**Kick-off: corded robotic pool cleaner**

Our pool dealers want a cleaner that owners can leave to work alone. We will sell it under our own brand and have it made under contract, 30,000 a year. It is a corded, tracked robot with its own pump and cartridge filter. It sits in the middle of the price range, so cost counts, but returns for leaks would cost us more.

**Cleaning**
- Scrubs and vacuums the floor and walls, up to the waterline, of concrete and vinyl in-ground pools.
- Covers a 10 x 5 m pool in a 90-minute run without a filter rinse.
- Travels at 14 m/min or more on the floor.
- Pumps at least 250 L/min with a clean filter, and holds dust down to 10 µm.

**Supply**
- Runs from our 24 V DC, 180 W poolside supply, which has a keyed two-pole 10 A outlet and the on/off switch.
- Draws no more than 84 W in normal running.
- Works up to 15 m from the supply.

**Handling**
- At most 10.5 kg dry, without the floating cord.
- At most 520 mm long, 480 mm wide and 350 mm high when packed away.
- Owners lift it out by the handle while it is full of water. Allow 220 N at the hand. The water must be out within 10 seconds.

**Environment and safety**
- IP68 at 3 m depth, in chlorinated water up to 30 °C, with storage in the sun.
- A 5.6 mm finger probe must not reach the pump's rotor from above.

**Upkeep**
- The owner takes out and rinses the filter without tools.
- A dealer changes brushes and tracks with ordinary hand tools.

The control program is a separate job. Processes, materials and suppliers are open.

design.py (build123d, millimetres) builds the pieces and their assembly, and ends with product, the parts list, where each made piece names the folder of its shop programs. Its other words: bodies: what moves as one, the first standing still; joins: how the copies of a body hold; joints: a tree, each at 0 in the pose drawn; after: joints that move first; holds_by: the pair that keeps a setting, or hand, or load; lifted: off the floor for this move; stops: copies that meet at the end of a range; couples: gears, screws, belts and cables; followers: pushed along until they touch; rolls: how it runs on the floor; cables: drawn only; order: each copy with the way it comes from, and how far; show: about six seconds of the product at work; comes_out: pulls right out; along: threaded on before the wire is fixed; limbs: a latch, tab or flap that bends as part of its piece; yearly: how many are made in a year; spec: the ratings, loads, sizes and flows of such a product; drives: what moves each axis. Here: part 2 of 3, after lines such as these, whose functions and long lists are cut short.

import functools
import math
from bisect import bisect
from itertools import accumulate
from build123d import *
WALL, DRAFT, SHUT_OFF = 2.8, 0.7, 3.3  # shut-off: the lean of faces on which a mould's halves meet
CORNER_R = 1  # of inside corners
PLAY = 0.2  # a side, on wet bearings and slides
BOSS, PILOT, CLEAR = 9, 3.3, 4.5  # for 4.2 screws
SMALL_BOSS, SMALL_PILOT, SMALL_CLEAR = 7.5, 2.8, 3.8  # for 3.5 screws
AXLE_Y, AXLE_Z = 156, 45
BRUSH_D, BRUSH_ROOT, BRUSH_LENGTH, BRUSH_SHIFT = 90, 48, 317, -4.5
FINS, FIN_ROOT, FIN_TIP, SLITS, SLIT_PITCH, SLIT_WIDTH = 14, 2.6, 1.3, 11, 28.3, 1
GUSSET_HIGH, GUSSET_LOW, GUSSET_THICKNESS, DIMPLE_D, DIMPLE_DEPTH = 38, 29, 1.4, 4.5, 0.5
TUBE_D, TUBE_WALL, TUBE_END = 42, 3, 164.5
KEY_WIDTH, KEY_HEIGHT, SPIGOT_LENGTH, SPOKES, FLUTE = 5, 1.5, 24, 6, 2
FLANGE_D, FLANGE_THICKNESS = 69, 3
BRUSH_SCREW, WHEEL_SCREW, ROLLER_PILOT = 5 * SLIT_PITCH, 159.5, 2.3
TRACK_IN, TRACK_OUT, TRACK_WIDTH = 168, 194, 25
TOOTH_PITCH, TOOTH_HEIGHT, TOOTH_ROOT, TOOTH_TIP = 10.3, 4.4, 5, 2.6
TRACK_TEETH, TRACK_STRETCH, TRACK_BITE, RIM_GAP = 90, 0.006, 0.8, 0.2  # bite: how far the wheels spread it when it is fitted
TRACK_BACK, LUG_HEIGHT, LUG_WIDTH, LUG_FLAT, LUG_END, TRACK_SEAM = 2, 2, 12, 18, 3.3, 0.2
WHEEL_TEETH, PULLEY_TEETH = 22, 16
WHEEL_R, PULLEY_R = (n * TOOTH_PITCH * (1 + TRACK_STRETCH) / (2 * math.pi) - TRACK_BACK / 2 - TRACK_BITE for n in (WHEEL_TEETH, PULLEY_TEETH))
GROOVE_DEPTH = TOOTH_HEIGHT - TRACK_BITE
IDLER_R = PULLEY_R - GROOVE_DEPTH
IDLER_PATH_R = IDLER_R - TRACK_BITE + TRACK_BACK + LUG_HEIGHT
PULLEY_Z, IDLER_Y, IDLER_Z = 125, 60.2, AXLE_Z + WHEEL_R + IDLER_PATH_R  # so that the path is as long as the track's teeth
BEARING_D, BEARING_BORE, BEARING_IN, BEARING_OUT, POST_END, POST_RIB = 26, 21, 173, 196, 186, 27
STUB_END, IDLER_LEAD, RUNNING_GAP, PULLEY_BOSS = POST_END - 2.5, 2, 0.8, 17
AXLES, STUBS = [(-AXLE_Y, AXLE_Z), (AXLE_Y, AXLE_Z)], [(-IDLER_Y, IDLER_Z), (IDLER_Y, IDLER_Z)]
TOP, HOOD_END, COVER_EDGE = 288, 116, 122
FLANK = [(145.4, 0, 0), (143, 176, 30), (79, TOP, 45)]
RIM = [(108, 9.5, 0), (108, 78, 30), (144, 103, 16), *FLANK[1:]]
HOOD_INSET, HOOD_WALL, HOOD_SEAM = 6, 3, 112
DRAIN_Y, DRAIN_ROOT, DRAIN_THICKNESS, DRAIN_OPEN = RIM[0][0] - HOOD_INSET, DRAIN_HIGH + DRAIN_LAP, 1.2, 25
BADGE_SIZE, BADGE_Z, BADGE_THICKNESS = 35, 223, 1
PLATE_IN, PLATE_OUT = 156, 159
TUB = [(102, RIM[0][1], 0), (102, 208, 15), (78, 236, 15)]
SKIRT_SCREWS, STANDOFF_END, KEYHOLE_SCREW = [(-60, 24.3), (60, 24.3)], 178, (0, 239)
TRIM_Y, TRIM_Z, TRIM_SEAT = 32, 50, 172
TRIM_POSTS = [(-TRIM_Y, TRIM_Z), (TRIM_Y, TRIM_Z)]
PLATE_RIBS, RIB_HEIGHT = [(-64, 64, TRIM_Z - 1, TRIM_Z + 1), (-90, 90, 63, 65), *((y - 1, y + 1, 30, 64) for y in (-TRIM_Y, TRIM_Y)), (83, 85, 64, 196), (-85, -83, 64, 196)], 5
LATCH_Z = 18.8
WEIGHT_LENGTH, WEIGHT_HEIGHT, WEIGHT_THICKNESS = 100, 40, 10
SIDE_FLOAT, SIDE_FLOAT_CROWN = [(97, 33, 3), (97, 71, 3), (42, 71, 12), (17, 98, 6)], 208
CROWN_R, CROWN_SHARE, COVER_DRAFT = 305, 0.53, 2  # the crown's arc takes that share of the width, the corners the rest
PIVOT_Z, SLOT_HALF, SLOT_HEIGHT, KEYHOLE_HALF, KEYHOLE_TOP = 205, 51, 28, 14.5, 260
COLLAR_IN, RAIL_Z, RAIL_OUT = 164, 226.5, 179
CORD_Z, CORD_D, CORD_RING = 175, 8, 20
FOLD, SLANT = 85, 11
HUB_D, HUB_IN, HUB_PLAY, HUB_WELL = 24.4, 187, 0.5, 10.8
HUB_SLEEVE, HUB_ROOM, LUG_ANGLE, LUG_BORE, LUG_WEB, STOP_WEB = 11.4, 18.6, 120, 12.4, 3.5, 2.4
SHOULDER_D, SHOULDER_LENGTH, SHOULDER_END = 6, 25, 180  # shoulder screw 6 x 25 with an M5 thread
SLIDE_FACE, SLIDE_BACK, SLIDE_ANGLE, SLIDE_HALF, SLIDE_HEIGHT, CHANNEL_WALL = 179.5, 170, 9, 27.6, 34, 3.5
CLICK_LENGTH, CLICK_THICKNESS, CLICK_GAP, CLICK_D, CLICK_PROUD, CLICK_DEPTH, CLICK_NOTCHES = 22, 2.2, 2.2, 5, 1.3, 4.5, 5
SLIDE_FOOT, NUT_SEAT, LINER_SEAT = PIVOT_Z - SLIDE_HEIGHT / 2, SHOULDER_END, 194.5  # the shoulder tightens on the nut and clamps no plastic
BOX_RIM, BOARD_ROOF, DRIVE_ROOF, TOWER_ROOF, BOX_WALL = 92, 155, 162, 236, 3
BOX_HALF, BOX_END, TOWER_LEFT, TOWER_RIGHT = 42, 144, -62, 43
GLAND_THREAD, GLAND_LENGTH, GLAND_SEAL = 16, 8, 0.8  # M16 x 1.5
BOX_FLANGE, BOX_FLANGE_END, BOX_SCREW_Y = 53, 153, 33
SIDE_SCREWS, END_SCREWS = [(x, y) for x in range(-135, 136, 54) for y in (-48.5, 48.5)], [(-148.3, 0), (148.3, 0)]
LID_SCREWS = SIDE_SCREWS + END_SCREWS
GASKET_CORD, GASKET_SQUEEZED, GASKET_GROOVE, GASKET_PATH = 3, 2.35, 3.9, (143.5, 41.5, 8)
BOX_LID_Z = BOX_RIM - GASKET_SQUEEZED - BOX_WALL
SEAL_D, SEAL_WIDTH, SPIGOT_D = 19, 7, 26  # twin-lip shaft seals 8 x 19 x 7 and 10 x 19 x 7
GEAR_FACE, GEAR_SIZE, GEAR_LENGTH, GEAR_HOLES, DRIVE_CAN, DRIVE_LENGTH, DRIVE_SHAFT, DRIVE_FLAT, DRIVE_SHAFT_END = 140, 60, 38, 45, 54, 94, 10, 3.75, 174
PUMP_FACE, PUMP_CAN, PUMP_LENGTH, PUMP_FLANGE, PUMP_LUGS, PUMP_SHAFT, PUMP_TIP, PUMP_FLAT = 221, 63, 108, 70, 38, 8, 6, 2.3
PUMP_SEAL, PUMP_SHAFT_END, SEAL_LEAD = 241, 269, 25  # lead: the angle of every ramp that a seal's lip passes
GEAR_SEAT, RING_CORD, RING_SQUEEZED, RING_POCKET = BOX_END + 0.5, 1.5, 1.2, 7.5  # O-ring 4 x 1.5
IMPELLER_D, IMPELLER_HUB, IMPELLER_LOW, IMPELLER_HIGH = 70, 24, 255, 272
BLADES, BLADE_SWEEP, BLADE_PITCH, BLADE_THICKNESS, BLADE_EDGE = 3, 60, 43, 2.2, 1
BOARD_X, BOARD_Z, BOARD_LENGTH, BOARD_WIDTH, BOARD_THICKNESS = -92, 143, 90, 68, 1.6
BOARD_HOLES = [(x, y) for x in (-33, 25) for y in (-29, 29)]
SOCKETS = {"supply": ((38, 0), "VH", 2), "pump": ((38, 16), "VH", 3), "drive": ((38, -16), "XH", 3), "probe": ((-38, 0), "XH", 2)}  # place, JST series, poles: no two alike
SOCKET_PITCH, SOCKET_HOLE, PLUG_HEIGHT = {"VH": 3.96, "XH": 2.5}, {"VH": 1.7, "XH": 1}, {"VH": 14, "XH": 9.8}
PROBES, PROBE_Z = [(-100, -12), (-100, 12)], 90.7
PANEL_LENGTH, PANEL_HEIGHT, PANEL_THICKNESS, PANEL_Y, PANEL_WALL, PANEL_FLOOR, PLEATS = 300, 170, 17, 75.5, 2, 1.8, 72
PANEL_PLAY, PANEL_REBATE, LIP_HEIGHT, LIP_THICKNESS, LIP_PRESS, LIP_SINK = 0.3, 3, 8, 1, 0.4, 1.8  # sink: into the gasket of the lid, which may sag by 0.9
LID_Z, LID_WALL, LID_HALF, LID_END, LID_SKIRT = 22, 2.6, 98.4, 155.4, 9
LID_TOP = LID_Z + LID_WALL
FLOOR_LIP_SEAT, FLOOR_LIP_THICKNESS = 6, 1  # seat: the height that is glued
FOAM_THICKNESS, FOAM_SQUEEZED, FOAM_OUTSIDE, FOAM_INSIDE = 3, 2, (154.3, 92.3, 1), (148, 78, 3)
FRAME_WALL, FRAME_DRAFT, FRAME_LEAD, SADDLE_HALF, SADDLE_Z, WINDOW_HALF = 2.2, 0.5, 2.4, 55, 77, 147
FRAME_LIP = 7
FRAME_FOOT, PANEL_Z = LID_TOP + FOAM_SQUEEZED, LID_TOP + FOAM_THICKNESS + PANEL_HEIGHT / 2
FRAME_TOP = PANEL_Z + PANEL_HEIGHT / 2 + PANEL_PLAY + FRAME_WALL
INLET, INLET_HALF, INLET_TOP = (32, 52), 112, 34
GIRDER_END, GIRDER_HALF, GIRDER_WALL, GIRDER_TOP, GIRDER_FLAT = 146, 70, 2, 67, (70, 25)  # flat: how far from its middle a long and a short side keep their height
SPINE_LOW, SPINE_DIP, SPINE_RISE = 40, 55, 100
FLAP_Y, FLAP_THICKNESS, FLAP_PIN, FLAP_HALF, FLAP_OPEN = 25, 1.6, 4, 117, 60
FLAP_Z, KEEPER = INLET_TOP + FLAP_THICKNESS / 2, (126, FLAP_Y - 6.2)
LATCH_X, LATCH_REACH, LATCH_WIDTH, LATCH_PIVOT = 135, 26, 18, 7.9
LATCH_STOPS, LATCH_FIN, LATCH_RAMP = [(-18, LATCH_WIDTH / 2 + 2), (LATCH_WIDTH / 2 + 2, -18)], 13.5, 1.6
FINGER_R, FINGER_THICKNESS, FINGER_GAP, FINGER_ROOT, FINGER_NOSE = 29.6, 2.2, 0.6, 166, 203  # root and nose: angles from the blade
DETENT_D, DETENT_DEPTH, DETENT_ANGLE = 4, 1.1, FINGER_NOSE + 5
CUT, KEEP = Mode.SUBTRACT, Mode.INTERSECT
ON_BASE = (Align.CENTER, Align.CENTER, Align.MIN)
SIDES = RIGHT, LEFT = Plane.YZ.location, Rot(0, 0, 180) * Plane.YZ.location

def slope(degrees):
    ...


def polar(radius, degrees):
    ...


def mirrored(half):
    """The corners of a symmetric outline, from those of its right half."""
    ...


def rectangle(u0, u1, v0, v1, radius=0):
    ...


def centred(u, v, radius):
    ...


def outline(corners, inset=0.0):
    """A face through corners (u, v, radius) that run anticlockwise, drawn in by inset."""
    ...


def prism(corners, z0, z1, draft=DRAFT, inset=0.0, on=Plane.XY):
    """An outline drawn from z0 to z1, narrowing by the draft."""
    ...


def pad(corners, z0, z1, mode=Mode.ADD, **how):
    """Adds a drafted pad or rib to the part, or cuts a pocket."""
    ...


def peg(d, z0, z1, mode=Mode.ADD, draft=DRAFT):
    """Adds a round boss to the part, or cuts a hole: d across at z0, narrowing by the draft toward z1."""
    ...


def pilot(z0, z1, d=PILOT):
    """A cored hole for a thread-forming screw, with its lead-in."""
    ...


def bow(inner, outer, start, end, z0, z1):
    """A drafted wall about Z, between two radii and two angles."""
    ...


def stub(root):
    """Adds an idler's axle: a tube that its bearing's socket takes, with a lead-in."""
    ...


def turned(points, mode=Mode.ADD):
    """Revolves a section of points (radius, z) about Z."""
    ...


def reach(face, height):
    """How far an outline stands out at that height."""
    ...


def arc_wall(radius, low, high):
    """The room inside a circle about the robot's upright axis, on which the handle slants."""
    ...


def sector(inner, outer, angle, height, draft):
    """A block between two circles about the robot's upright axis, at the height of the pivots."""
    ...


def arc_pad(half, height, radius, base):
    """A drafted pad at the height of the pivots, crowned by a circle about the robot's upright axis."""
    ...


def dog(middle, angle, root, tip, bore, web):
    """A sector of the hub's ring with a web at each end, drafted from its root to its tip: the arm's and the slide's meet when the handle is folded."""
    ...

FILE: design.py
def make_pivot_slide():
    """Runs in the side plate's arc. The nose of a spring finger in its foot clicks into one of five notches there: 7 N bend it, and both
    slides together hold the slant against 2 N m."""
    stop = dog(-90, 360 - 2 * FOLD - LUG_ANGLE, SLIDE_FACE, HUB_IN - HUB_PLAY, HUB_SLEEVE - 1, STOP_WEB)
    top, tip = SLIDE_FOOT + CLICK_THICKNESS, CLICK_D / 2 + 0.5
    slot = [(-CLICK_LENGTH, top, 1), (tip, top, 0), (tip, SLIDE_FOOT - 1, 0), (tip + 1.5, SLIDE_FOOT - 1, 0), (tip + 1.5, top + CLICK_GAP, 1), (-CLICK_LENGTH, top + CLICK_GAP, 1)]
    with BuildPart() as nose:
        with Locations((0, SLIDE_FOOT - CLICK_PROUD + CLICK_D / 2)):
            peg(CLICK_D, SLIDE_FACE, SLIDE_FACE - CLICK_DEPTH)
        add(arc_wall(SLIDE_FACE - 0.2, 150, SLIDE_FOOT + 1), mode=KEEP)
    with BuildPart() as part:
        add([sector(SLIDE_BACK, SLIDE_FACE, SLIDE_ANGLE, SLIDE_HEIGHT, DRAFT), nose.part])
        pad(rectangle(-SLIDE_HALF, SLIDE_HALF, 150, 260), SLIDE_FACE, SLIDE_BACK - 5, KEEP)  # sets the gate back from the face that stops the slant
        add(arc_pad(24, SLIDE_HEIGHT - 5.4, SLIDE_FACE - 3, SLIDE_BACK - 5), mode=CUT)
        pad(slot, SLIDE_FACE, SLIDE_BACK - 3, CUT, draft=-DRAFT)
        with Locations((0, PIVOT_Z)):
            peg(HUB_D - 0.1, SLIDE_FACE - 1.5, SLIDE_FACE)
            add(stop)
            peg(HUB_SLEEVE + 0.3, SLIDE_FACE, HUB_IN - HUB_PLAY)
            peg(13, SLIDE_FACE - 2, SLIDE_BACK + 2.3)
            pad([(*polar(4.72, 60 * k), 0) for k in range(6)], NUT_SEAT, SLIDE_BACK, CUT, draft=-0.5)  # ISO 7040 M5
            peg(SHOULDER_D + 0.06, SHOULDER_END, HUB_IN, CUT, draft=-0.5)
            peg(SHOULDER_D + 2, HUB_IN, HUB_IN - 1, CUT, draft=45)
    return part.part


# ---------------------------------------------------------------- Rollers and tracks
SCREW_GAP = 180 - 360 / FINS  # the gap between fins in which the brush's screws stand


def make_brush():
    """As moulded, 1 mm under the tube that it is stretched on."""
    half, root, tip = BRUSH_LENGTH / 2, BRUSH_ROOT / 2, BRUSH_D / 2
    slits = [(k - SLITS // 2) * SLIT_PITCH for k in range(SLITS)]
    with BuildPart() as fin:
        with BuildSketch(Plane.XY.offset(-half)):
            Polygon((root - 1, -FIN_ROOT / 2), (tip, -FIN_TIP / 2), (tip, FIN_TIP / 2), (root - 1, FIN_ROOT / 2), align=None)
        extrude(amount=BRUSH_LENGTH)
        with Locations(*((tip, 0, z) for z in slits)):
            Box(2 * (tip - root - 2), 5, SLIT_WIDTH, mode=CUT)
    with BuildPart() as gusset:
        with BuildSketch():
            Polygon(*(polar(GUSSET_LOW if k % 2 else GUSSET_HIGH, k * 180 / FINS - 90) for k in range(2 * FINS)), align=None)
        extrude(amount=GUSSET_THICKNESS / 2, both=True)
    with BuildPart() as part:
        Cylinder(root, BRUSH_LENGTH)
        rows = slits[1:-1], [z + SLIT_PITCH / 2 for z in slits[:-1]]
        with Locations(*(radial(SCREW_GAP + k * 360 / FINS, z) for k in range(FINS) for z in rows[k % 2])):
            peg(DIMPLE_D, root - DIMPLE_DEPTH, root + 1, CUT, draft=0)
        with PolarLocations(0, FINS, -90):
            add(fin.part)
        with Locations(*((0, 0, z + way * SLIT_PITCH / 4) for z in slits for way in (-1, 1))):
            add(gusset.part)
        Cylinder(TUBE_D / 2 - 0.5, BRUSH_LENGTH, mode=CUT)
        for way in -1, 1:  # lead-ins for the tube
            peg(TUBE_D + 1, way * half, way * (half - 3), CUT, draft=20)
        with Locations(*(radial(SCREW_GAP, way * BRUSH_SCREW) for way in (-1, 1))):
            peg(6.4, 15, root + 1, CUT, draft=0)
    return part.part


def radial(angle, z):
    """A place on the roller's axis whose Z points outward."""
    return Plane((0, 0, z), x_dir=(0, 0, 1), z_dir=(*polar(1, angle), 0)).location


def tube_screws():
    """Angle and place along the axis of a roller's screws: one through each end of the brush, one beside it. The first and the last also pin the wheels in."""
    return [(SCREW_GAP, BRUSH_SHIFT - BRUSH_SCREW), (SCREW_GAP, BRUSH_SHIFT + BRUSH_SCREW), (180, WHEEL_SCREW)]


def keys(play=0.0):
    """The two ribs in the tube's bore, which carry the wheels' torque and let a wheel in only with its teeth and its hole in line."""
    bore, half = TUBE_D / 2 - TUBE_WALL, KEY_WIDTH / 2 + play
    return [[tuple(Vector(corner).rotate(Axis.Z, angle)) for corner in rectangle(bore - KEY_HEIGHT - play, bore + 1, -half, half)] for angle in (0, SCREW_GAP)]


def tube_bore():
    with BuildSketch() as bore:
        Circle(TUBE_D / 2 - TUBE_WALL)
        for key in keys():
            add(outline(key), mode=CUT)
    return bore.sketch


def make_roller_tube():
    with BuildPart() as part:
        with BuildSketch():
            Circle(TUBE_D / 2)
            add(tube_bore(), mode=CUT)
        extrude(amount=TUBE_END, both=True)
        with Locations(*(radial(*screw) for screw in tube_screws())):
            peg(ROLLER_PILOT, 15, TUBE_D, CUT, draft=0)
    return part.part


def rib_grooves():
    return [prism(rectangle(*rib), PLATE_OUT, PLATE_OUT + RIB_HEIGHT + 0.5, SHUT_OFF, -0.6) for rib in PLATE_RIBS]


def make_side_float():
    """Rigid closed-cell foam inside the right track's loop, pushed on the side plate's ribs and posts, and shut in by the cover."""
    with BuildPart() as part:
        pad(mirrored(SIDE_FLOAT), PLATE_OUT, SIDE_FLOAT_CROWN, draft=1)
        add(arc_wall(CROWN_R - WALL, 0, 120).moved(Pos(0, 0, SIDE_FLOAT_CROWN - CROWN_R + WALL)), mode=KEEP)
        add(rib_grooves(), mode=CUT)
        with Locations(*TRIM_POSTS):
            peg(BOSS - 0.1, PLATE_OUT, TRIM_SEAT + 1, CUT, draft=1)
        with Locations(*SKIRT_SCREWS):  # room for the cover's lugs
            pad(rectangle(-8.5, 8.5, -5, 16.5, 2), STANDOFF_END - 1, SIDE_FLOAT_CROWN, CUT, draft=-1)
    return part.part


def make_trim_weight():
    """Flat bar, on the left side plate's posts."""
    with BuildPart() as part:
        Box(WEIGHT_LENGTH, WEIGHT_HEIGHT, WEIGHT_THICKNESS, align=ON_BASE)
        with Locations((-TRIM_Y, 0), (TRIM_Y, 0)):
            Hole(CLEAR / 2)
    return part.part


def grooves(radius, teeth, first):
    """Cuts the seats of the track's teeth into a wheel's rim; the track rides on their floors."""
    with PolarLocations(radius, teeth, first):
        mouth, floor = TOOTH_ROOT / 2 + 1.1, TOOTH_TIP / 2 + 0.5
        pad([(-GROOVE_DEPTH, -floor, 0), (1, -mouth, 0), (1, mouth, 0), (-GROOVE_DEPTH, floor, 0)], TRACK_IN - 0.5, TRACK_OUT + 1, CUT, draft=-0.5)


def spokes(rim, count, floor, bore_end):
    """Cores a wheel from outside, down to floor: a hub for the bearing, and ribs out to the rim."""
    with BuildPart(mode=Mode.PRIVATE) as room:
        peg(2 * rim, TRACK_OUT, floor)
        peg(BEARING_D + 5.2, floor, TRACK_OUT, CUT)
        with PolarLocations(0, count):
            pad(rectangle(BEARING_D / 2, rim + 1, -1, 1), floor, TRACK_OUT, CUT)
        fillet([e for e in room.edges() if e.center().Z < TRACK_OUT - 1 and any(f.geom_type == GeomType.PLANE and e in f.edges() for f in room.faces())], 0.7)
    add(room.part, mode=CUT)
    peg(BEARING_D + 2 * PLAY, TRACK_OUT, bore_end, CUT)
    peg(BEARING_D + 2, TRACK_OUT, TRACK_OUT - 0.9, CUT, draft=45)


def wheel_holes():
    """The spigot's two pilots, opposite each other: one meets a screw at the tube's right end, the other at its left."""
    (_, left), _, right = tube_screws()
    return [right, (0, -left)]


def make_wheel():
    spigot, start, shoulder = TUBE_D - 2 * TUBE_WALL, TUBE_END - SPIGOT_LENGTH, TUBE_END + FLANGE_THICKNESS
    with BuildPart() as part:
        # the spigot in the tube
        turned([(spigot / 2 - 0.2, TUBE_END), (spigot / 2 - 4, TUBE_END), (spigot / 2 - 3.7, start), (spigot / 2 - 1.2, start), (spigot / 2 - 0.45, start + 1)])
        for key in keys(0.1):
            pad(key, TUBE_END, start, CUT, draft=-0.5)
        with Locations(*(radial(*hole) for hole in wheel_holes())):
            peg(ROLLER_PILOT, 10, TUBE_D / 2, CUT, draft=0)
        peg(FLANGE_D, TUBE_END, shoulder, draft=1)
        peg(2 * (WHEEL_R - RIM_GAP), shoulder, TRACK_OUT, draft=0.5)
        grooves(WHEEL_R, WHEEL_TEETH, SCREW_GAP / 2)  # in line at both ends of the tube
        spokes(WHEEL_R - GROOVE_DEPTH - 1.8, SPOKES, shoulder, shoulder)
        # the tube floods, drains and loses its air through the floor and through flutes in the hub, which also pass grit
        peg(BEARING_D - 0.5, TUBE_END, shoulder, CUT, draft=0)
        with PolarLocations(BEARING_D / 2, SPOKES, 180 / SPOKES):
            pad(rectangle(-1, 4, -FLUTE / 2, FLUTE / 2), shoulder, TRACK_OUT, CUT, draft=-0.5)
    return part.part


def make_bearing():
    """A wet bearing with a socket at each end. A roller's is screwed on the cover's post; a side idler's is screwed on its stub, and takes the post."""
    out, bore, collar = BEARING_D / 2, BEARING_BORE / 2, TRACK_OUT + 0.4
    with BuildPart() as part:
        turned([(CLEAR / 2, POST_END), (CLEAR / 2, STUB_END), (bore - 0.2, STUB_END), (bore, BEARING_IN), (out - 1.5, BEARING_IN), (out - 0.25, BEARING_IN + 2.5), (out, collar),
                (out + 2.5, collar), (out + 2.4, BEARING_OUT), (bore + 0.8, BEARING_OUT), (bore + PLAY + 0.15, BEARING_OUT - 0.6), (bore + PLAY, POST_END)])
    return part.part


def make_idler():
    with BuildPart() as part:
        peg(2 * IDLER_R + 0.1, TRACK_IN + IDLER_LEAD, TRACK_OUT, draft=0.5)
        peg(2 * IDLER_R + 0.1, TRACK_IN + IDLER_LEAD, TRACK_IN, draft=45)  # leads it in over the track's lugs
        spokes(IDLER_R - 2.2, SPOKES, TRACK_IN + 2.5, TRACK_IN)
    return part.part


def flatted(d, flat, z0, z1, both, mode):
    """A shaft with a flat at that distance from the axis, or its bore, which widens toward z1; both: a flat on each side."""
    with BuildSketch(Plane.XY.offset(z0), mode=Mode.PRIVATE) as shape:
        Circle(d / 2)
        with Locations((0 if both else flat - d, 0)):
            Rectangle(2 * flat if both else 2 * d, d, mode=KEEP)
    extrude(shape.sketch, z1 - z0, taper=-0.6 if mode == CUT else 0, mode=mode)


def make_drive_pulley():
    floor = TRACK_IN + 2.5
    with BuildPart() as part:
        peg(2 * (PULLEY_R - RIM_GAP), TRACK_IN, TRACK_OUT, draft=0.5)
        grooves(PULLEY_R, PULLEY_TEETH, 180 / PULLEY_TEETH)
        spokes(PULLEY_R - GROOVE_DEPTH - 1.8, 5, floor, floor)
        peg(PULLEY_BOSS, TRACK_IN, PLATE_OUT + 1, draft=1)
        peg(PULLEY_BOSS, floor, DRIVE_SHAFT_END + 2, draft=1)
        flatted(DRIVE_SHAFT + 0.04, DRIVE_FLAT + 0.02, DRIVE_SHAFT_END, PLATE_OUT, True, CUT)
        peg(DRIVE_SHAFT + 1, PLATE_OUT + 1, PLATE_OUT + 1.6, CUT, draft=45)
        peg(4.3, DRIVE_SHAFT_END, DRIVE_SHAFT_END + 2, CUT, draft=0)
    return part.part


def track_path(out=0.0):
    """The track's inner face, or a line so far outside it; it starts on top of the pulley and runs anticlockwise."""
    gap = math.hypot(IDLER_Y, PULLEY_Z - IDLER_Z)
    climb = math.degrees(math.atan2(PULLEY_Z - IDLER_Z, IDLER_Y) + math.asin((PULLEY_R + IDLER_PATH_R) / gap))
    bends = [((0, PULLEY_Z), PULLEY_R + out, 90, 90 + climb), ((-IDLER_Y, IDLER_Z), IDLER_PATH_R - out, climb - 90, -90), ((-AXLE_Y, AXLE_Z), WHEEL_R + out, 90, 270),
             ((AXLE_Y, AXLE_Z), WHEEL_R + out, -90, 90), ((IDLER_Y, IDLER_Z), IDLER_PATH_R - out, -90, -90 - climb), ((0, PULLEY_Z), PULLEY_R + out, 90 - climb, 90)]
    arcs = [Edge.make_three_point_arc(*(Vector(centre) + Vector(polar(r, a)) for a in (a0, (a0 + a1) / 2, a1))) for centre, r, a0, a1 in bends]
    return [edge for a, b in zip(arcs, arcs[1:]) for edge in (a, Edge.make_line(a @ 1, b @ 0))] + arcs[-1:]


def track_stations(count):
    """So many places at even steps on the inner face, X along it and Y toward the teeth."""
    edges = track_path(TRACK_BACK / 2)
    run = [0, *accumulate(edge.length for edge in edges)]
    for s in (k * run[-1] / count for k in range(count)):
        k = bisect(run, s) - 1
        share = (s - run[k]) / edges[k].length
        yield Plane(edges[k] @ share, x_dir=edges[k] % share, z_dir=(0, 0, 1)).location * Pos(0, TRACK_BACK / 2)


def make_track():
    """Of Shore 92 A (35 MPa), and drawn as moulded: 0.8 into each wheel, so that fitting takes up the bearings' play and leaves 15 N in it.
    Its back is thin, and bends with 7 N of pull at most: 0.4 N m for both tracks, of the gearmotor's 2. The working pull of 25 N gives
    4 of slack, and the 57 N at which the brushes slip give 9; the teeth need 12 to ride out of a wheel. It is moulded in the shape of its path, not as a round loop."""
    half, bulge = TRACK_WIDTH / 2, (LUG_WIDTH ** 2 / 4 + LUG_HEIGHT ** 2) / (2 * LUG_HEIGHT)
    with BuildPart() as lug:  # a broad, shallow pad with round ends
        Cylinder(bulge, LUG_FLAT + 2 * LUG_END)
        fillet(lug.edges().filter_by(GeomType.CIRCLE), LUG_END)
        split(bisect_by=Plane.XZ.offset(bulge - LUG_HEIGHT - TRACK_BACK / 2))
    with BuildPart() as part:
        extrude(Face(Wire(track_path(TRACK_BACK))), half, dir=(0, 0, 1), both=True)
        extrude(Face(Wire(track_path(TRACK_BACK + TRACK_SEAM))), TRACK_SEAM, dir=(0, 0, 1), both=True)
        with Locations(*(place * Pos(0, bulge - TRACK_BACK - LUG_HEIGHT) for place in track_stations(TRACK_TEETH // 2))):
            add(lug.part)
        extrude(Face(Wire(track_path())), half, dir=(0, 0, 1), both=True, mode=CUT)
        with Locations(*track_stations(TRACK_TEETH)):
            pad(mirrored([(TOOTH_ROOT / 2 + 0.2, -0.5, 0), (TOOTH_TIP / 2, TOOTH_HEIGHT, 0)]), -half, half, draft=0)
    return part.part


# ---------------------------------------------------------------- Motor unit
def box_form(depth):
    """The motor box at that depth under its skin: low over the board, a tower over the pump, low over the gearmotor."""
    steps = [(-160, 60, 0), (160, 60, 0), (160, DRIVE_ROOF, 0), (TOWER_RIGHT, DRIVE_ROOF, 2), (TOWER_RIGHT - 1, TOWER_ROOF, 6), (TOWER_LEFT + 1, TOWER_ROOF, 6), (TOWER_LEFT, BOARD_ROOF, 2), (-160, BOARD_ROOF, 0)]
    plan = prism(rectangle(-BOX_END, BOX_END, -BOX_HALF, BOX_HALF, 7), BOX_RIM - depth, TOWER_ROOF + 1, inset=depth * (1 - slope(DRAFT)))
    form = (plan & prism(steps, -60, 60, 0, depth, Plane.XZ)).solid()
    flanks = [f for f in form.faces() if abs(f.normal_at().Y) > 0.99]
    return form.fillet(BOX_WALL + CORNER_R - depth, [e for f in flanks for e in f.edges() if min(v.Z for v in e.vertices()) > BOX_RIM + 1])


def gear_holes():
    return [(u * GEAR_HOLES / 2, v * GEAR_HOLES / 2) for u in (-1, 1) for v in (-1, 1)]


def pump_lugs():
    return [polar(PUMP_LUGS, 45 + 90 * k) for k in range(4)]


def seal_seat(mouth):
    peg(SEAL_D, mouth, mouth - SEAL_WIDTH, CUT, draft=0)
    peg(SEAL_D + 1, mouth, mouth - 0.8, CUT, draft=35)


def make_motor_box():
    ceiling = TOWER_ROOF - BOX_WALL
    with BuildPart() as part:
        add(box_form(0))
        pad(rectangle(-BOX_FLANGE_END, BOX_FLANGE_END, -BOX_FLANGE, BOX_FLANGE, 8), BOX_RIM, BOX_RIM + 3.5, draft=2)
        fillet(part.faces().filter_by(Axis.Z).sort_by(Axis.Z)[1].inner_wires()[0].edges(), CORNER_R)
        with Locations(*SIDE_SCREWS):
            peg(SMALL_BOSS + 0.5, BOX_RIM, BOX_RIM + 13)
        with PolarLocations(END_SCREWS[1][0], 2):
            pad([(-6, -3.7, 0), (3.8, -3.5, 3), (3.8, 3.5, 3), (-6, 3.7, 0)], BOX_RIM, BOX_RIM + 13)
        for x, y in SIDE_SCREWS:
            pad(rectangle(x - 1, x + 1, *sorted((y * 0.83, y))), BOX_RIM, BOX_RIM + 11)
        peg(SPIGOT_D, TOWER_ROOF - 1, PUMP_SEAL)
        with Locations(*(side * Pos(0, PULLEY_Z) for side in SIDES)):  # spigots and bosses for the side plates
            peg(SPIGOT_D, BOX_END - 2, PLATE_OUT, draft=0.5)
            with Locations((BOX_SCREW_Y, 0), (-BOX_SCREW_Y, 0)):
                peg(BOSS, BOX_END - 2, PLATE_IN)
                pilot(PLATE_IN, BOX_END + 0.5)
        with Locations(LEFT * Pos(0, PULLEY_Z)):
            peg(BEARING_BORE - 0.4, PLATE_OUT, BOX_END, CUT)
            stub(BOX_END - 1)  # for the return idler
        with Locations(RIGHT * Pos(0, PULLEY_Z)), Locations(*gear_holes()):
            peg(11.5, BOX_END - 2, GEAR_SEAT, draft=3)
        with BuildPart(mode=CUT):
            add(box_form(BOX_WALL))
            peg(SPIGOT_D - 1, ceiling + 1, PUMP_FACE, CUT)
            with Locations(*pump_lugs()):
                peg(SMALL_BOSS + 0.5, ceiling + 1, PUMP_FACE, CUT)
            with Locations(*((BOARD_X + x, y) for x, y in BOARD_HOLES)):
                peg(6.5, BOARD_ROOF, BOARD_Z, CUT)
            for v in -GEAR_HOLES / 2, GEAR_HOLES / 2:  # square lands for the gearmotor's face
                pad(rectangle(GEAR_FACE, BOX_END, v - 4, v + 4), PULLEY_Z - GEAR_SIZE / 2 + 2, DRIVE_ROOF, CUT, draft=0)
        peg(SEAL_D + 0.3, PUMP_FACE, ceiling - 2, CUT)
        peg(PUMP_SHAFT + 4, PUMP_FACE, PUMP_SEAL, CUT, draft=0)
        seal_seat(PUMP_SEAL)
        with Locations(*pump_lugs()):
            pilot(PUMP_FACE, ceiling, SMALL_PILOT)
        with Locations(*((BOARD_X + x, y) for x, y in BOARD_HOLES)):
            pilot(BOARD_Z, BOARD_ROOF - BOX_WALL + 0.5, 2.3)
        with Locations(*LID_SCREWS):
            pilot(BOX_RIM, BOX_RIM + 11.5, SMALL_PILOT)
        with Locations(RIGHT * Pos(0, PULLEY_Z)):
            peg(SEAL_D - 1.4, PLATE_OUT, GEAR_FACE - 1, CUT, draft=0.5)
            seal_seat(PLATE_OUT)
            with Locations(*gear_holes()):
                peg(4.3, GEAR_SEAT, GEAR_FACE - 1, CUT, draft=0)
                peg(RING_POCKET, GEAR_SEAT, GEAR_SEAT - RING_SQUEEZED, CUT, draft=0)  # an O-ring under each head, which seals whatever the screw's preload
        with Locations(LEFT * Pos(0, CORD_Z)):
            peg(GLAND_THREAD + 0.3, 1 - TOWER_LEFT, -TOWER_LEFT - 5, CUT, draft=0)
    return part.part


def gasket_line():
    x, y, radius = GASKET_PATH
    return rectangle(-x, x, -y, y, radius)


def make_box_lid():
    floor, under = BOX_RIM - GASKET_SQUEEZED, BOX_LID_Z
    with BuildPart() as part:
        pad(gasket_line(), floor, BOX_RIM, inset=-GASKET_GROOVE / 2 - 2, draft=2)
        with Locations(*LID_SCREWS):
            peg(SMALL_BOSS, floor, BOX_RIM, draft=2)
        pad(gasket_line(), BOX_RIM, floor, CUT, inset=-GASKET_GROOVE / 2 - 0.05, draft=2)
        pad(gasket_line(), floor, BOX_RIM, inset=GASKET_GROOVE / 2, draft=2)
        pad(gasket_line(), BOX_RIM, floor, CUT, inset=GASKET_GROOVE / 2 + 1.8, draft=2)
        pad(rectangle(-BOX_FLANGE_END, BOX_FLANGE_END, -BOX_FLANGE, BOX_FLANGE, 8), under, floor, draft=2)
        for x in range(-108, 109, 54):  # ribs against the water's pressure
            pad(rectangle(x - 1, x + 1, -BOX_FLANGE + 2, BOX_FLANGE - 2), under, under - 5, draft=1)
        for y in -38, 0, 38:
            pad(rectangle(-BOX_END, BOX_END, y - 1, y + 1), under, under - 5, draft=1)
        with Locations(*PROBES):
            peg(6.5, floor, PROBE_Z)
            peg(6.5, under, under - 4.8)
            pilot(PROBE_Z, PROBE_Z - 7, 2.3)
        with Locations(*LID_SCREWS):
            peg(SMALL_CLEAR, under, BOX_RIM, CUT, draft=0)
    return part.part


def make_gasket():
    with BuildPart() as part:
        path = outline(gasket_line()).outer_wire()
        with BuildSketch(Plane(path @ 0, z_dir=path % 0)):
            Circle(GASKET_CORD / 2)
        sweep(path=path)
    return part.part


def blade(below, above, spread=0, out=0, edge=1.0):
    """One of the propeller's blades: part of a screw, so far below and above its middle face, and that share of it at its edges."""
    middle, root, tip, sections = (IMPELLER_LOW + IMPELLER_HIGH) / 2, IMPELLER_HUB / 2 - 1 - spread / 4, IMPELLER_D / 2 + out, []
    for k in range(-3, 4):
        angle, share = k * (BLADE_SWEEP / 2 + spread) / 3, 1 - (1 - edge) * (k / 3) ** 2
        z = middle - BLADE_PITCH * angle / 360
        sections.append(Wire.make_polygon([(*polar(r, angle), z + share * dz) for r, dz in ((root, -below), (tip, -below), (tip, above), (root, above))]))
    return Solid.make_loft(sections)


def make_impeller():
    with BuildPart() as root:  # under a blade the hub's draft runs the other way
        peg(IMPELLER_HUB + 0.3, IMPELLER_LOW, IMPELLER_HIGH, draft=-DRAFT)
        add(blade(20, 0.2, 3), mode=KEEP)
    with BuildPart() as part:
        peg(IMPELLER_HUB, IMPELLER_LOW, IMPELLER_HIGH)
        fillet(part.edges().sort_by(Axis.Z)[-1], 3)
        with PolarLocations(0, BLADES):
            add(root.part)
            add(blade(BLADE_THICKNESS / 2, BLADE_THICKNESS / 2, edge=BLADE_EDGE / BLADE_THICKNESS))
        with BuildPart(mode=CUT):
            peg(IMPELLER_HUB - 4.6, IMPELLER_LOW, PUMP_SHAFT_END)
            peg(PUMP_TIP + 5, PUMP_SHAFT_END, IMPELLER_LOW, CUT)
            with PolarLocations(0, BLADES):
                pad(rectangle(0, IMPELLER_HUB / 2, -0.9, 0.9), PUMP_SHAFT_END, IMPELLER_LOW, CUT)
        flatted(PUMP_TIP + 0.04, PUMP_FLAT + 0.02, PUMP_SHAFT_END, IMPELLER_LOW, False, CUT)
        peg(PUMP_TIP + 1, IMPELLER_LOW, IMPELLER_LOW + 0.4, CUT, draft=45)
        peg(3.2, PUMP_SHAFT_END, IMPELLER_HIGH, CUT, draft=0)
    return part.part


def make_board():
    with BuildPart() as part:
        with BuildSketch():
            RectangleRounded(BOARD_LENGTH, BOARD_WIDTH, 3)
            with Locations(*BOARD_HOLES):
                Circle(1.6, mode=CUT)
            for place, series, poles in SOCKETS.values():
                with Locations(place), GridLocations(0, SOCKET_PITCH[series], 1, poles):
                    Circle(SOCKET_HOLE[series] / 2, mode=CUT)
        extrude(amount=BOARD_THICKNESS)
    return part.part


def make_gearmotor():
    """Bought: a brushed motor on a round 36:1 spur gearbox with a square flange."""
    back, joint = GEAR_FACE - DRIVE_LENGTH, GEAR_FACE - GEAR_LENGTH
    with BuildPart() as part:
        pad(rectangle(-GEAR_SIZE / 2, GEAR_SIZE / 2, -GEAR_SIZE / 2, GEAR_SIZE / 2, 6), GEAR_FACE, GEAR_FACE - 10, draft=0)
        peg(GEAR_SIZE - 2, GEAR_FACE - 10, joint, draft=0)
        peg(DRIVE_CAN, joint, back, draft=0)
        fillet(part.edges().sort_by(Axis.Z)[0], 3)
        peg(20, back, back - 4, draft=0)
        peg(SEAL_D - 1.8, GEAR_FACE, GEAR_FACE + 4, draft=0)
        with Locations((0, -18)):
            pad(rectangle(-7, 7, -3, 3), back + 1, back - 4, draft=0)
        peg(DRIVE_SHAFT + 0.06, GEAR_FACE + 4, joint + 6, CUT, draft=0)
        with Locations(*gear_holes()):
            peg(4, GEAR_FACE, GEAR_FACE - 9, CUT, draft=0)
    return part.part

def make_drive_shaft():
    """Its end and the steps from its flats are ramped, so that the seal slides on unhurt."""
    radius, step = DRIVE_SHAFT / 2, PLATE_OUT + 1.5
    ramp, back = (radius - DRIVE_FLAT) / slope(SEAL_LEAD), GEAR_FACE - GEAR_LENGTH + 6.1
    with BuildPart() as part:
        turned([(0, back), (radius, back), (radius, DRIVE_SHAFT_END - 1.5), (radius - 1.5 * slope(SEAL_LEAD), DRIVE_SHAFT_END), (0, DRIVE_SHAFT_END)])
        with PolarLocations(0, 2):
            pad([(radius, step - ramp, 0), (radius, DRIVE_SHAFT_END, 0), (DRIVE_FLAT, DRIVE_SHAFT_END, 0), (DRIVE_FLAT, step, 0)], -radius, radius, CUT, draft=0, on=Plane.XZ)
        peg(4, DRIVE_SHAFT_END, DRIVE_SHAFT_END - 11, CUT, draft=0)
    return part.part


def make_pump_motor():
    """Bought: a brushed motor in a drawn can, with a flanged cap and two ball bearings."""
    back = PUMP_FACE - PUMP_LENGTH
    with BuildPart() as part:
        peg(PUMP_CAN, PUMP_FACE, back, draft=0)
        fillet(part.edges().sort_by(Axis.Z)[0], 4)
        peg(PUMP_FLANGE, PUMP_FACE, PUMP_FACE - 3, draft=0)
        peg(25, back, back - 7, draft=0)
        peg(SEAL_D, PUMP_FACE, PUMP_FACE + 4, draft=0)
        with Locations(*pump_lugs()):
            peg(10, PUMP_FACE, PUMP_FACE - 3, draft=0)
            peg(SMALL_CLEAR, PUMP_FACE, PUMP_FACE - 3, CUT, draft=0)
        pad(rectangle(-24, -18, -7, 7), back + 1, back - 4, draft=0)
        turned([(0, back - 4), (4.03, back - 4), (4.03, back + 6), (20.5, back + 6), (20.5, PUMP_FACE - 12), (4.03, PUMP_FACE - 12), (4.03, PUMP_FACE + 4), (0, PUMP_FACE + 4)], CUT)
    return part.part


def make_pump_rotor():
    """A cone leads the seal from the flatted tip on to its land."""
    back, cone = PUMP_FACE - PUMP_LENGTH, IMPELLER_LOW - (PUMP_SHAFT / 2 - PUMP_FLAT) / slope(SEAL_LEAD)
    with BuildPart() as part:
        peg(PUMP_SHAFT, back - 3.9, cone, draft=0)
        peg(PUMP_SHAFT, cone, IMPELLER_LOW, draft=SEAL_LEAD)
        peg(18, back + 6.1, back + 24, draft=0)
        peg(40, back + 24, PUMP_FACE - 20, draft=0)
        peg(14, PUMP_FACE - 20, PUMP_FACE - 12.1, draft=0)
        flatted(PUMP_TIP, PUMP_FLAT, cone, PUMP_SHAFT_END, False, Mode.ADD)
        chamfer(part.faces().sort_by(Axis.Z)[-1].edges(), 0.3)
        peg(3, PUMP_SHAFT_END, PUMP_SHAFT_END - 9, CUT, draft=0)
    return part.part


def make_seal(shaft):
    """Bought: a twin-lip shaft seal, its mouth on z = 0."""
    lip, out = shaft / 2 - 0.1, SEAL_D / 2 + 0.15
    with BuildPart() as part:
        turned([(out, 0), (out - 1.3, 0), (out - 1.3, -4.5), (lip + 2, -4.5), (lip + 1.6, -1), (lip + 0.8, -1), (lip, -2), (lip + 0.8, -4), (lip + 0.8, -5.5), (lip, -6.5), (lip + 0.5, -SEAL_WIDTH), (out, -SEAL_WIDTH)])
    return part.part


def make_socket(name):
    """Bought: a keyed header, JST VH with a latch wall or JST XH with a shroud."""
    _, series, poles = SOCKETS[name]
    half = (poles - 1) * SOCKET_PITCH[series] / 2
    pin, tip = (1.14, 10.7) if series == "VH" else (0.64, 6)
    with BuildPart() as part:
        if series == "VH":
            pad(centred(4.25, half + 1.97, 0), 0, 3.2, draft=0)
            pad(rectangle(3.3, 4.25, -half - 1, half + 1), 3.2, 10.9, draft=0)
        else:
            pad(rectangle(-3.4, 2.35, -half - 2.45, half + 2.45), 0, 7, draft=0)
            pad(rectangle(-2.55, 1.55, -half - 1.6, half + 1.6), 2, 7, CUT, draft=0)
        with Locations((0, 0, -3.2)), GridLocations(0, SOCKET_PITCH[series], 1, poles):
            Box(pin, pin, tip + 3.2, align=ON_BASE)
    return part.part


def make_plug(name):
    _, series, poles = SOCKETS[name]
    half = (poles - 1) * SOCKET_PITCH[series] / 2
    plan, foot, hole, depth = (rectangle(-3.5, 3.3, -half - 1.97, half + 1.97), 3.2, 1.12, 8) if series == "VH" else (rectangle(-2.5, 1.5, -half - 1.55, half + 1.55), 2, 0.62, 5)
    with BuildPart() as part:
        pad(plan, foot, PLUG_HEIGHT[series], draft=0)
        with Locations((0, 0, foot)), GridLocations(0, SOCKET_PITCH[series], 1, poles):
            Box(hole, hole, depth, align=ON_BASE, mode=CUT)
    return part.part


def make_probe_tag():
    with BuildPart() as part:
        with BuildSketch():
            Circle(3)
            Rectangle(10, 3, align=(Align.MIN, Align.CENTER))
            Circle(1.6, mode=CUT)
        extrude(amount=0.5)
    return part.part


def make_cord_grip(bore=CORD_D):
    """Bought: a snap-in strain relief for a hole of 13; without a bore, the plug for the same hole."""
    with BuildPart() as part:
        turned([(bore / 2, PLATE_IN - 5), (6, PLATE_IN - 5), (6.9, PLATE_IN - 0.05), (6.5, PLATE_IN - 0.05), (6.5, PLATE_OUT), (8, PLATE_OUT), (8, PLATE_OUT + 2), (7, PLATE_OUT + 3), (bore / 2, PLATE_OUT + 3)])
    return part.part


def make_cord_plug():
    """Bought with the cord: the two-pole plug for the poolside supply. A key in its shroud and pins of two sizes let it in one way only."""
    with BuildPart() as part:
        turned([(0, 0), (7, 0), (9.5, 24), (9.5, 34), (13, 34), (13, 52), (10, 52), (10, 42), (0, 42)])
        pad(rectangle(-1.5, 1.5, 7, 11), 42, 52, draft=0)
        for x, d in (-4, 2.5), (4, 3.5):
            with Locations((x, 0)):
                peg(d, 42, 50, draft=0)
    return part.part


# ---------------------------------------------------------------- Filter cartridge and bottom lid
def pocket_end(z):
    """Where the cartridge's drafted end wall lies at that height."""
    return PANEL_LENGTH / 2 + PANEL_PLAY + (FRAME_TOP - z) * slope(FRAME_DRAFT)


def frame_form(depth):
    """The cartridge at that depth under its skin: two pockets, and a saddle between them for the motor box."""
    x = pocket_end(FRAME_FOOT) + FRAME_WALL
    y = x - PANEL_LENGTH / 2 + PANEL_Y + PANEL_THICKNESS
    saddle = prism(mirrored([(SADDLE_HALF, SADDLE_Z + FRAME_WALL, 2), (SADDLE_HALF + 1.3, FRAME_TOP + 10, 0)]), -170, 170, 0, -depth, Plane.YZ)
    return prism(rectangle(-x, x, -y, y, 0 if depth == FRAME_WALL else 3), FRAME_FOOT - depth, FRAME_TOP - depth, FRAME_DRAFT, depth * (1 - slope(FRAME_DRAFT))) - saddle


def frame_windows():
    return [prism(rectangle(-WINDOW_HALF, WINDOW_HALF, *sorted((way * 79, way * 108))), FRAME_FOOT - 1, FRAME_TOP - 9, SHUT_OFF) for way in (-1, 1)]


def cartridge_room():
    """The room in the cartridge, less the inner lips of the panels' grooves and the grip that it is pulled out by; every corner in it is rounded."""
    ceiling, lip = FRAME_TOP - FRAME_WALL, PANEL_LENGTH / 2 - FRAME_LIP
    with BuildPart() as ribs:
        with Locations((0, PANEL_Y - 2.4), (0, 2.4 - PANEL_Y)):
            pad(centred(160, 2.2, 0), ceiling + 1, FRAME_FOOT - FRAME_WALL - 1, draft=FRAME_DRAFT)
        pad(mirrored([(lip + 1.5, 0, 0), (lip, ceiling - FRAME_LIP, 4)]), -PANEL_Y - 1, PANEL_Y + 1, CUT, draft=0, on=Plane.XZ)
        pad(centred(50, 1.2, 1), SADDLE_Z + 1, SADDLE_Z - 34, draft=FRAME_DRAFT)
    form = frame_form(FRAME_WALL).solid()
    ends = [e for way in (0, -1) for e in form.faces().sort_by(Axis.X)[way].edges() if e.center().Z > FRAME_FOOT]
    form = form.fillet(CORNER_R, [*ends, *form.edges().filter_by(Axis.X).group_by(Axis.Z)[-1]])
    room = (form - ribs.part).solid()
    return room.fillet(CORNER_R, [e for e in room.edges() if e.center().Z > FRAME_FOOT and all(skin.distance_to(e @ 0.5) < 0.01 for skin in (form.shell(), Compound(ribs.faces())))])


def make_cartridge():
    x = pocket_end(FRAME_TOP) + FRAME_WALL - FRAME_LEAD
    y = x - PANEL_LENGTH / 2 + PANEL_Y + PANEL_THICKNESS
    with BuildPart() as part:
        add(frame_form(0))
        pad(rectangle(-x, x, -y, y), FRAME_TOP, 0, KEEP, draft=-45)  # a chamfer wider than the lid's ledge leads it in
        add([cartridge_room(), *frame_windows()], mode=CUT)
    return part.part


def make_panel_frame():
    """A tray with a rebate round it for the seal."""
    x, y = PANEL_LENGTH / 2, PANEL_HEIGHT / 2
    with BuildPart() as part:
        pad(rectangle(-x, x, -y, y, 1), 0, PANEL_FLOOR, draft=0.5)
        pad(rectangle(-x, x, -y, y, 4), PANEL_FLOOR, PANEL_THICKNESS, draft=0.5, inset=PANEL_REBATE)
        pad(rectangle(-x, x, -y, y), PANEL_THICKNESS, PANEL_FLOOR, CUT, draft=0.5, inset=PANEL_REBATE + PANEL_WALL - 0.2)
        with GridLocations(73, 81, 4, 2):
            pad(rectangle(-34.5, 34.5, -38.5, 38.5, 3), 0, PANEL_FLOOR, CUT, draft=-2)
    return part.part


def make_panel_seal():
    """Stretched round a panel. Its lip follows the pocket's draft, bears on the end walls, the ceiling and the lid's gasket, and points to the dirty side, so that
    the flow presses it tighter. The 8 N of its friction keep the panel in the cartridge."""
    x, y, top = PANEL_LENGTH / 2, PANEL_HEIGHT / 2, PANEL_FLOOR + LIP_HEIGHT
    band, high = rectangle(-x, x, -y, y, 4), y + PANEL_PLAY + LIP_PRESS
    radii = 0, CORNER_R + LIP_PRESS  # square on the lid, round under the ceiling
    tip = mirrored([(pocket_end(PANEL_Z + v) + LIP_PRESS, v, r) for v, r in zip((-y - LIP_SINK, high), radii)])
    heel = mirrored([(x - 0.4, v, r) for v, r in zip((0.4 - y, y - 0.4), radii)])

    def flare(inset):
        return Solid.make_loft([Plane.XY.offset(z) * outline(corners, inset).outer_wire() for corners, z in ((heel, PANEL_FLOOR), (tip, top))], ruled=True)

    with BuildPart() as part:
        add(flare(0))
        add(flare(LIP_THICKNESS).split(Plane.XY.offset(PANEL_FLOOR + 2)), mode=CUT)
        pad(band, PANEL_FLOOR, top, inset=PANEL_REBATE - 1, draft=1)
        pad(band, PANEL_FLOOR, top, CUT, inset=PANEL_REBATE + 0.1, draft=0.5)
    return part.part


def make_lid_gasket():
    """Self-adhesive closed-cell EPDM sponge. The cartridge's foot squeezes it by a third, and the panels' lips stand on it."""
    with BuildPart() as part:
        with BuildSketch():
            add(outline(centred(*FOAM_OUTSIDE)))
            add(outline(centred(*FOAM_INSIDE)), mode=CUT)
        extrude(amount=FOAM_THICKNESS)
    return part.part


def make_pleats():
    """Bought: a pack of pleated polyester, 0.33 square metres."""
    rim = PANEL_REBATE + PANEL_WALL + 0.05
    half, high = PANEL_LENGTH / 2 - rim, PANEL_THICKNESS - 0.2
    step = 2 * half / PLEATS
    under = [(-half + k * step + dx, z) for k in range(PLEATS) for dx, z in ((0, PANEL_FLOOR), (0.5, PANEL_FLOOR), (step / 2, high - 1.5), (step - 0.5, PANEL_FLOOR))]
    over = [(-half + k * step + dx, z) for k in range(PLEATS) for dx, z in ((0, PANEL_FLOOR + 1.5), (step / 2 - 0.5, high), (step / 2 + 0.5, high))]
    with BuildPart() as part:
        with BuildSketch(Plane.XZ):
            Polygon(*under, (half, PANEL_FLOOR), (half, PANEL_FLOOR + 1.5), *over[::-1], align=None)
        extrude(amount=PANEL_HEIGHT / 2 - rim, both=True)
    return part.part


def keepers():
    return [(i * KEEPER[0], j * KEEPER[1]) for i in (-1, 1) for j in (-1, 1)]


def lid_girders():
    """A frame inside the gasket and a spine, which take the water's weight to the latches and keep the lid up against the panels' lips.
    The frame's corners are low, so that it drains, and the spine dips under the cartridge's grip."""
    plan, (long, short), end = centred(GIRDER_END, GIRDER_HALF, 4), GIRDER_FLAT, GIRDER_END - GIRDER_WALL / 2
    fall = GIRDER_TOP - INLET_TOP
    with BuildPart() as spine:
        pad(centred(end, GIRDER_WALL / 2, 0), LID_TOP, GIRDER_TOP, draft=FRAME_DRAFT)
        pad(mirrored([(SPINE_DIP, SPINE_LOW, 0), (SPINE_RISE, GIRDER_TOP, 0)]), -GIRDER_WALL, GIRDER_WALL, CUT, draft=0, on=Plane.XZ)
    with BuildPart() as part:
        pad(plan, LID_TOP, GIRDER_TOP, draft=FRAME_DRAFT)
        pad(plan, LID_TOP, GIRDER_TOP, CUT, draft=-FRAME_DRAFT, inset=GIRDER_WALL)
        for i in -1, 1:
            for j in -1, 1:
                split(bisect_by=Plane((i * GIRDER_END, j * GIRDER_HALF, INLET_TOP), z_dir=(i * fall / (GIRDER_END - long), j * fall / (GIRDER_HALF - short), 1)), keep=Keep.BOTTOM)
        add(spine.part)
    return part.part


def make_bottom_lid():
    inlet, ear_top, slot = rectangle(-INLET_HALF, INLET_HALF, *INLET, 4), FLAP_Z + FLAP_PIN / 2 + PLAY, FLAP_PIN / 2 + PLAY
    back = PANEL_Y + PANEL_THICKNESS + PLAY
    tooth = prism([(back + u, LID_TOP + v, 0) for u, v in ((0, 0), (3.9, 0), (3.75, 12), (3, 12), (0.1, 6))], -LID_END, LID_END, 0, on=Plane.YZ)
    with BuildPart() as part:
        pad(rectangle(-LID_END, LID_END, -LID_HALF, LID_HALF, 2), LID_Z, LID_TOP, draft=2)
        add(lid_girders())
        for turn in 0, 180:
            with Locations(Rot(0, 0, turn)):
                pad(rectangle(-LID_END + 2, LID_END - 2, LID_HALF - 2.6, LID_HALF - 0.4), LID_Z, LID_SKIRT, draft=1)  # a skirt, behind which the pump sucks the robot down
                for x in -90, -30, 30, 90:
                    pad(rectangle(x - 0.9, x + 0.9, -1, LID_HALF - 1), LID_Z, LID_Z - 5, draft=1)
                for end in INLET_TOP, LID_Z - 9:
                    pad(inlet, LID_Z, end, inset=-2.4, draft=1)
                    pad(inlet, LID_Z, end, CUT, draft=-1)
        roots = [e for f in part.faces().filter_by(Axis.Z) if LID_Z - 0.1 < f.center().Z < LID_TOP + 0.1 for e in f.edges()]
        fillet([e for e in roots if abs(e.center().X) < LID_END - 3 and abs(e.center().Y) < LID_HALF - 2], CORNER_R)
        for turn in 0, 180:
            with Locations(Rot(0, 0, turn)):
                for x in range(-120, 121, 60):  # teeth that back a panel's foot against the suction; their ramps gather it from 3 aside
                    add(tooth & prism(rectangle(x - 1, x + 1, 0, LID_HALF), LID_TOP, LID_TOP + 13))
                with Locations(*keepers()[1::2]):
                    peg(BOSS - 1, LID_TOP, ear_top)
                    pilot(ear_top, LID_TOP - 0.5)
                for x in FLAP_HALF + 1.6, -FLAP_HALF - 1.6, KEEPER[0], -KEEPER[0]:  # forks for a flap's pins
                    pad(rectangle(x - 1.3, x + 1.3, FLAP_Y - 4.4, FLAP_Y + 4.8), LID_TOP, ear_top)
                    pad(rectangle(x - 4.5, x + 4.5, FLAP_Y - slot, FLAP_Y + slot), FLAP_Z, ear_top, CUT, draft=0)
                with Locations(Plane.YZ), Locations((FLAP_Y, FLAP_Z)):
                    peg(2 * slot, -135, 135, CUT, draft=0)
                with Locations((LATCH_X, 0)):
                    peg(BOSS - 0.5, LID_TOP, LID_TOP + 8.5)
                    peg(LATCH_PIVOT, LID_Z, LATCH_Z - 0.7, draft=0)
                    pilot(LATCH_Z - 0.7, LID_TOP + 7)
                    with Locations(*LATCH_STOPS):
                        peg(4, LID_Z, LATCH_Z + 0.2, draft=0)
                    with Locations(polar(FINGER_R + DETENT_D - DETENT_DEPTH, DETENT_ANGLE)):
                        peg(DETENT_D, LID_Z, LATCH_FIN, draft=0.5)
    return part.part


def floor_lip(half, gap):
    """A strip of soft sheet, glued on along a lower edge, that closes half the gap between it and the floor."""
    with BuildPart() as part:
        pad(rectangle(-half, half, -gap / 2, FLOOR_LIP_SEAT), 0, FLOOR_LIP_THICKNESS, draft=0)
    return part.part


def make_lid_lip():
    return floor_lip(LID_END - 3, LID_SKIRT)


def make_plate_lip():
    return floor_lip(TUB[0][0] - 1, PLATE_EDGE)


def make_flap():
    """Heavier than water, so that it falls shut when the pump stops."""
    lift = math.radians(FLAP_OPEN)
    tail = (FLAP_Z - LID_TOP - FLAP_THICKNESS / 2 * math.cos(lift)) / math.sin(lift)
    with BuildPart() as part:
        with BuildSketch(Plane.XY.offset(-FLAP_THICKNESS / 2)):
            with Locations((0, (INLET[1] + 4 - FLAP_Y) / 2)):
                RectangleRounded(2 * FLAP_HALF, INLET[1] + 4 - FLAP_Y, 1.5)
            with Locations((-70, 0), (70, 0)):  # tails that meet the lid when it is fully open
                Rectangle(20, 2 * tail)
        extrude(amount=FLAP_THICKNESS)
        Cylinder(FLAP_PIN / 2, 2 * KEEPER[0] + 6, rotation=(0, 90, 0))
        with GridLocations(44, 0, 6, 1):
            pad(rectangle(-0.6, 0.6, 0, 26), FLAP_THICKNESS / 2, 2, draft=3)
    return part.part


def latch_ramp():
    """What is taken from under the blade's leading edge: it draws a lid home that stands 1.5 off its seat."""
    edge = -LATCH_WIDTH / 2
    return prism([(edge - 1, LATCH_Z, 0), (-1, LATCH_Z, 0), (edge, LATCH_Z + LATCH_RAMP, 0), (edge - 1, LATCH_Z + LATCH_RAMP, 0)], 12, LATCH_REACH + 1, 0, on=Plane.YZ)


def make_latch():
    """A spring finger round its tail clicks behind a pin of the lid when it is shut: 7 N at the fin's end, and as much again from the gasket's friction."""
    with BuildPart() as part:
        pad(rectangle(-24, LATCH_REACH, -LATCH_WIDTH / 2, LATCH_WIDTH / 2, 5), LATCH_Z, LID_Z, draft=0.5)
        add(latch_ramp(), mode=CUT)
        pad(rectangle(-23, -10, -1.4, 1.4, 1), LATCH_Z, LATCH_FIN, draft=2)
        for end in LID_Z - FINGER_GAP, LATCH_FIN:
            add(bow(FINGER_R - FINGER_THICKNESS, FINGER_R, FINGER_ROOT - 4, FINGER_NOSE, LATCH_Z, end))
            add(bow(FINGER_R - 9, FINGER_R, FINGER_ROOT - 7, FINGER_ROOT, LATCH_Z, end))
            with Locations(polar(FINGER_R, FINGER_NOSE)):
                peg(DETENT_D, LATCH_Z, end)
        peg(LATCH_PIVOT + 0.25, LATCH_Z, LID_Z, CUT, draft=-0.5)
    return part.part


# ---------------------------------------------------------------- Standard parts
def make_screw(d, length, head, height, point):
    """A pan head screw with a cross recess; its shank points to -z."""
    with BuildPart() as part:
        turned([(0, -length), (d * (0.1 if point > 1 else 0.39), -length), (d / 2, point - length), (d / 2, 0), (head / 2, 0), (head / 2, height * 0.5), (head * 0.42, height * 0.82), (head * 0.3, height), (0, height)])
        with Locations(Pos(0, 0, height), Pos(0, 0, height) * Rot(0, 0, 90)):
            Box(head * 0.52, head * 0.11, height * 1.2, mode=CUT)
    return part.part


def make_collar_screw():
    """DIN 967 M4 x 12: a pan head with a collar of 10, which covers an O-ring."""
    with BuildPart() as part:
        add(make_screw(4, 12, 7.5, 3.1, 0.48))
        peg(10, 0, 1.1, draft=0)
    return part.part


def make_o_ring(bore, cord):
    with BuildPart() as part:
        Torus((bore + cord) / 2, cord / 2)
    return part.part


def make_washer(bore, outside, thickness):
    with BuildPart() as part:
        Cylinder(outside / 2, thickness, align=ON_BASE)
        Hole(bore / 2)
    return part.part


def make_lock_nut(d, flats, body, height):
    with BuildPart() as part:
        with BuildSketch():
            RegularPolygon(flats / 2, 6, major_radius=False)
        extrude(amount=body)
        peg(0.94 * flats, body, height, draft=17)
        Hole(d / 2)
    return part.part


def make_gland():
    with BuildPart() as part:
        with BuildSketch():
            RegularPolygon(9.5, 6, major_radius=False)
        extrude(amount=3.5)
        turned([(0, -GLAND_LENGTH), (GLAND_THREAD / 2, -GLAND_LENGTH), (GLAND_THREAD / 2, 0), (7.6, 0), (7.6, 5.5), (10.6, 5.5), (10.6, 19), (7.6, 25), (0, 25)])
        Hole(CORD_D / 2)
    return part.part


def make_gland_nut():
    with BuildPart() as part:
        with BuildSketch():
            RegularPolygon(11, 6, major_radius=False)
        extrude(amount=5)
        Hole(GLAND_THREAD / 2)
    return part.part


def make_shoulder_screw():
    """Shoulder 6 x 25, thread M5 x 9.5, head 10 x 4.5 with a socket of 3; the head bears at z = 0."""
    shoulder, end = SHOULDER_D / 2 - 0.01, -SHOULDER_LENGTH
    with BuildPart() as part:
        turned([(0, end - 9.5), (2, end - 9.5), (2.5, end - 9), (2.5, end), (shoulder, end), (shoulder, 0), (5, 0), (5, 4), (4.5, 4.5), (0, 4.5)])
        with BuildSketch(Plane.XY.offset(4.5)):
            RegularPolygon(1.5, 6, major_radius=False)
        extrude(amount=-2.5, mode=CUT)
    return part.part


# ---------------------------------------------------------------- Places
DOWN, HALF_TURN = Rot(180, 0, 0), [Pos(), Rot(0, 0, 180)]
GRIP_WAY = (0, *polar(1, 90 - FOLD))
ARMS = [Plane((0, 0, PIVOT_Z), x_dir=GRIP_WAY, z_dir=(way, 0, 0)).location for way in (1, -1)]
BAR = Plane((0, 0, PIVOT_Z), x_dir=(1, 0, 0), z_dir=GRIP_WAY).location
GROOVE_STEP = 360 / WHEEL_TEETH
ROLLER_TURN = math.remainder(180 + GROOVE_STEP * (AXLE_Y + (WHEEL_R + TRACK_BACK / 2) * math.pi / 2) / TOOTH_PITCH - SCREW_GAP / 2, GROOVE_STEP)  # brings the wheels into mesh
ROLLERS = [turn * Pos(0, -AXLE_Y, AXLE_Z) * RIGHT * Rot(0, 0, ROLLER_TURN) for turn in HALF_TURN]
ROLLER_ENDS = [Pos(), Rot(0, 0, SCREW_GAP) * DOWN]
DRIVE = RIGHT * Pos(0, PULLEY_Z)
PULLEY = DRIVE * Rot(0, 0, 180 / PULLEY_TEETH)
IDLERS = [*(side * Pos(*p) for side in SIDES for p in STUBS), LEFT * Pos(0, PULLEY_Z)]
DRAINS = [turn * Plane.XZ.offset(-DRAIN_Y).location for turn in HALF_TURN]
COVER_SEATS = [*((*p, STANDOFF_END) for p in SKIRT_SCREWS), (*KEYHOLE_SCREW, COLLAR_IN)]
BOARD = Pos(BOARD_X, 0, BOARD_Z) * DOWN
SOCKET_PLACES = {name: BOARD * Pos(*place, BOARD_THICKNESS) for name, (place, *_) in SOCKETS.items()}
PANELS = [turn * Plane((0, PANEL_Y + PANEL_THICKNESS, PANEL_Z), x_dir=(1, 0, 0), z_dir=(0, -1, 0)).location for turn in HALF_TURN]
LATCHES = [turn * Pos(LATCH_X, 0) for turn in HALF_TURN]
FACE_NORMAL = Vector(0, FLANK[1][1] - FLANK[2][1], FLANK[1][0] - FLANK[2][0])
BADGE = Plane((0, -reach(outline(mirrored(FLANK), HOOD_INSET), BADGE_Z), BADGE_Z), x_dir=(1, 0, 0), z_dir=FACE_NORMAL).location
SPLICE, SPLICE_END, CORD_END = (-257, 0, 143), (-313, 0, 122), (-440, 190, 13)
TOWER_LEAN = 1 / (TOWER_ROOF - BOARD_ROOF)
GLAND = Plane((TOWER_LEFT + (CORD_Z - BOARD_ROOF) * TOWER_LEAN, 0, CORD_Z), x_dir=(0, 1, 0), z_dir=(-1, 0, TOWER_LEAN))
CORD_INSIDE = GLAND.from_local_coords((0, 0, GLAND_SEAL - GLAND_LENGTH))
KEEPER_Z = FLAP_Z + FLAP_PIN / 2 + PLAY
PLATE_EDGE = RIM[0][1] + (PLATE_OUT - HOOD_END) * slope(SHUT_OFF)  # the side plate's lower edge, at its outer face
PLATE_LIPS = [side * Pos(0, PLATE_EDGE, PLATE_OUT) for side in SIDES]
# On the inner faces of the lid's skirts, which lean by their draft of 1 degree
LID_LIPS = [turn * Plane((0, LID_HALF - 2.6 + (LID_Z - LID_SKIRT) * slope(1), LID_SKIRT), x_dir=(1, 0, 0), z_dir=(0, -1, -slope(1))).location for turn in HALF_TURN]
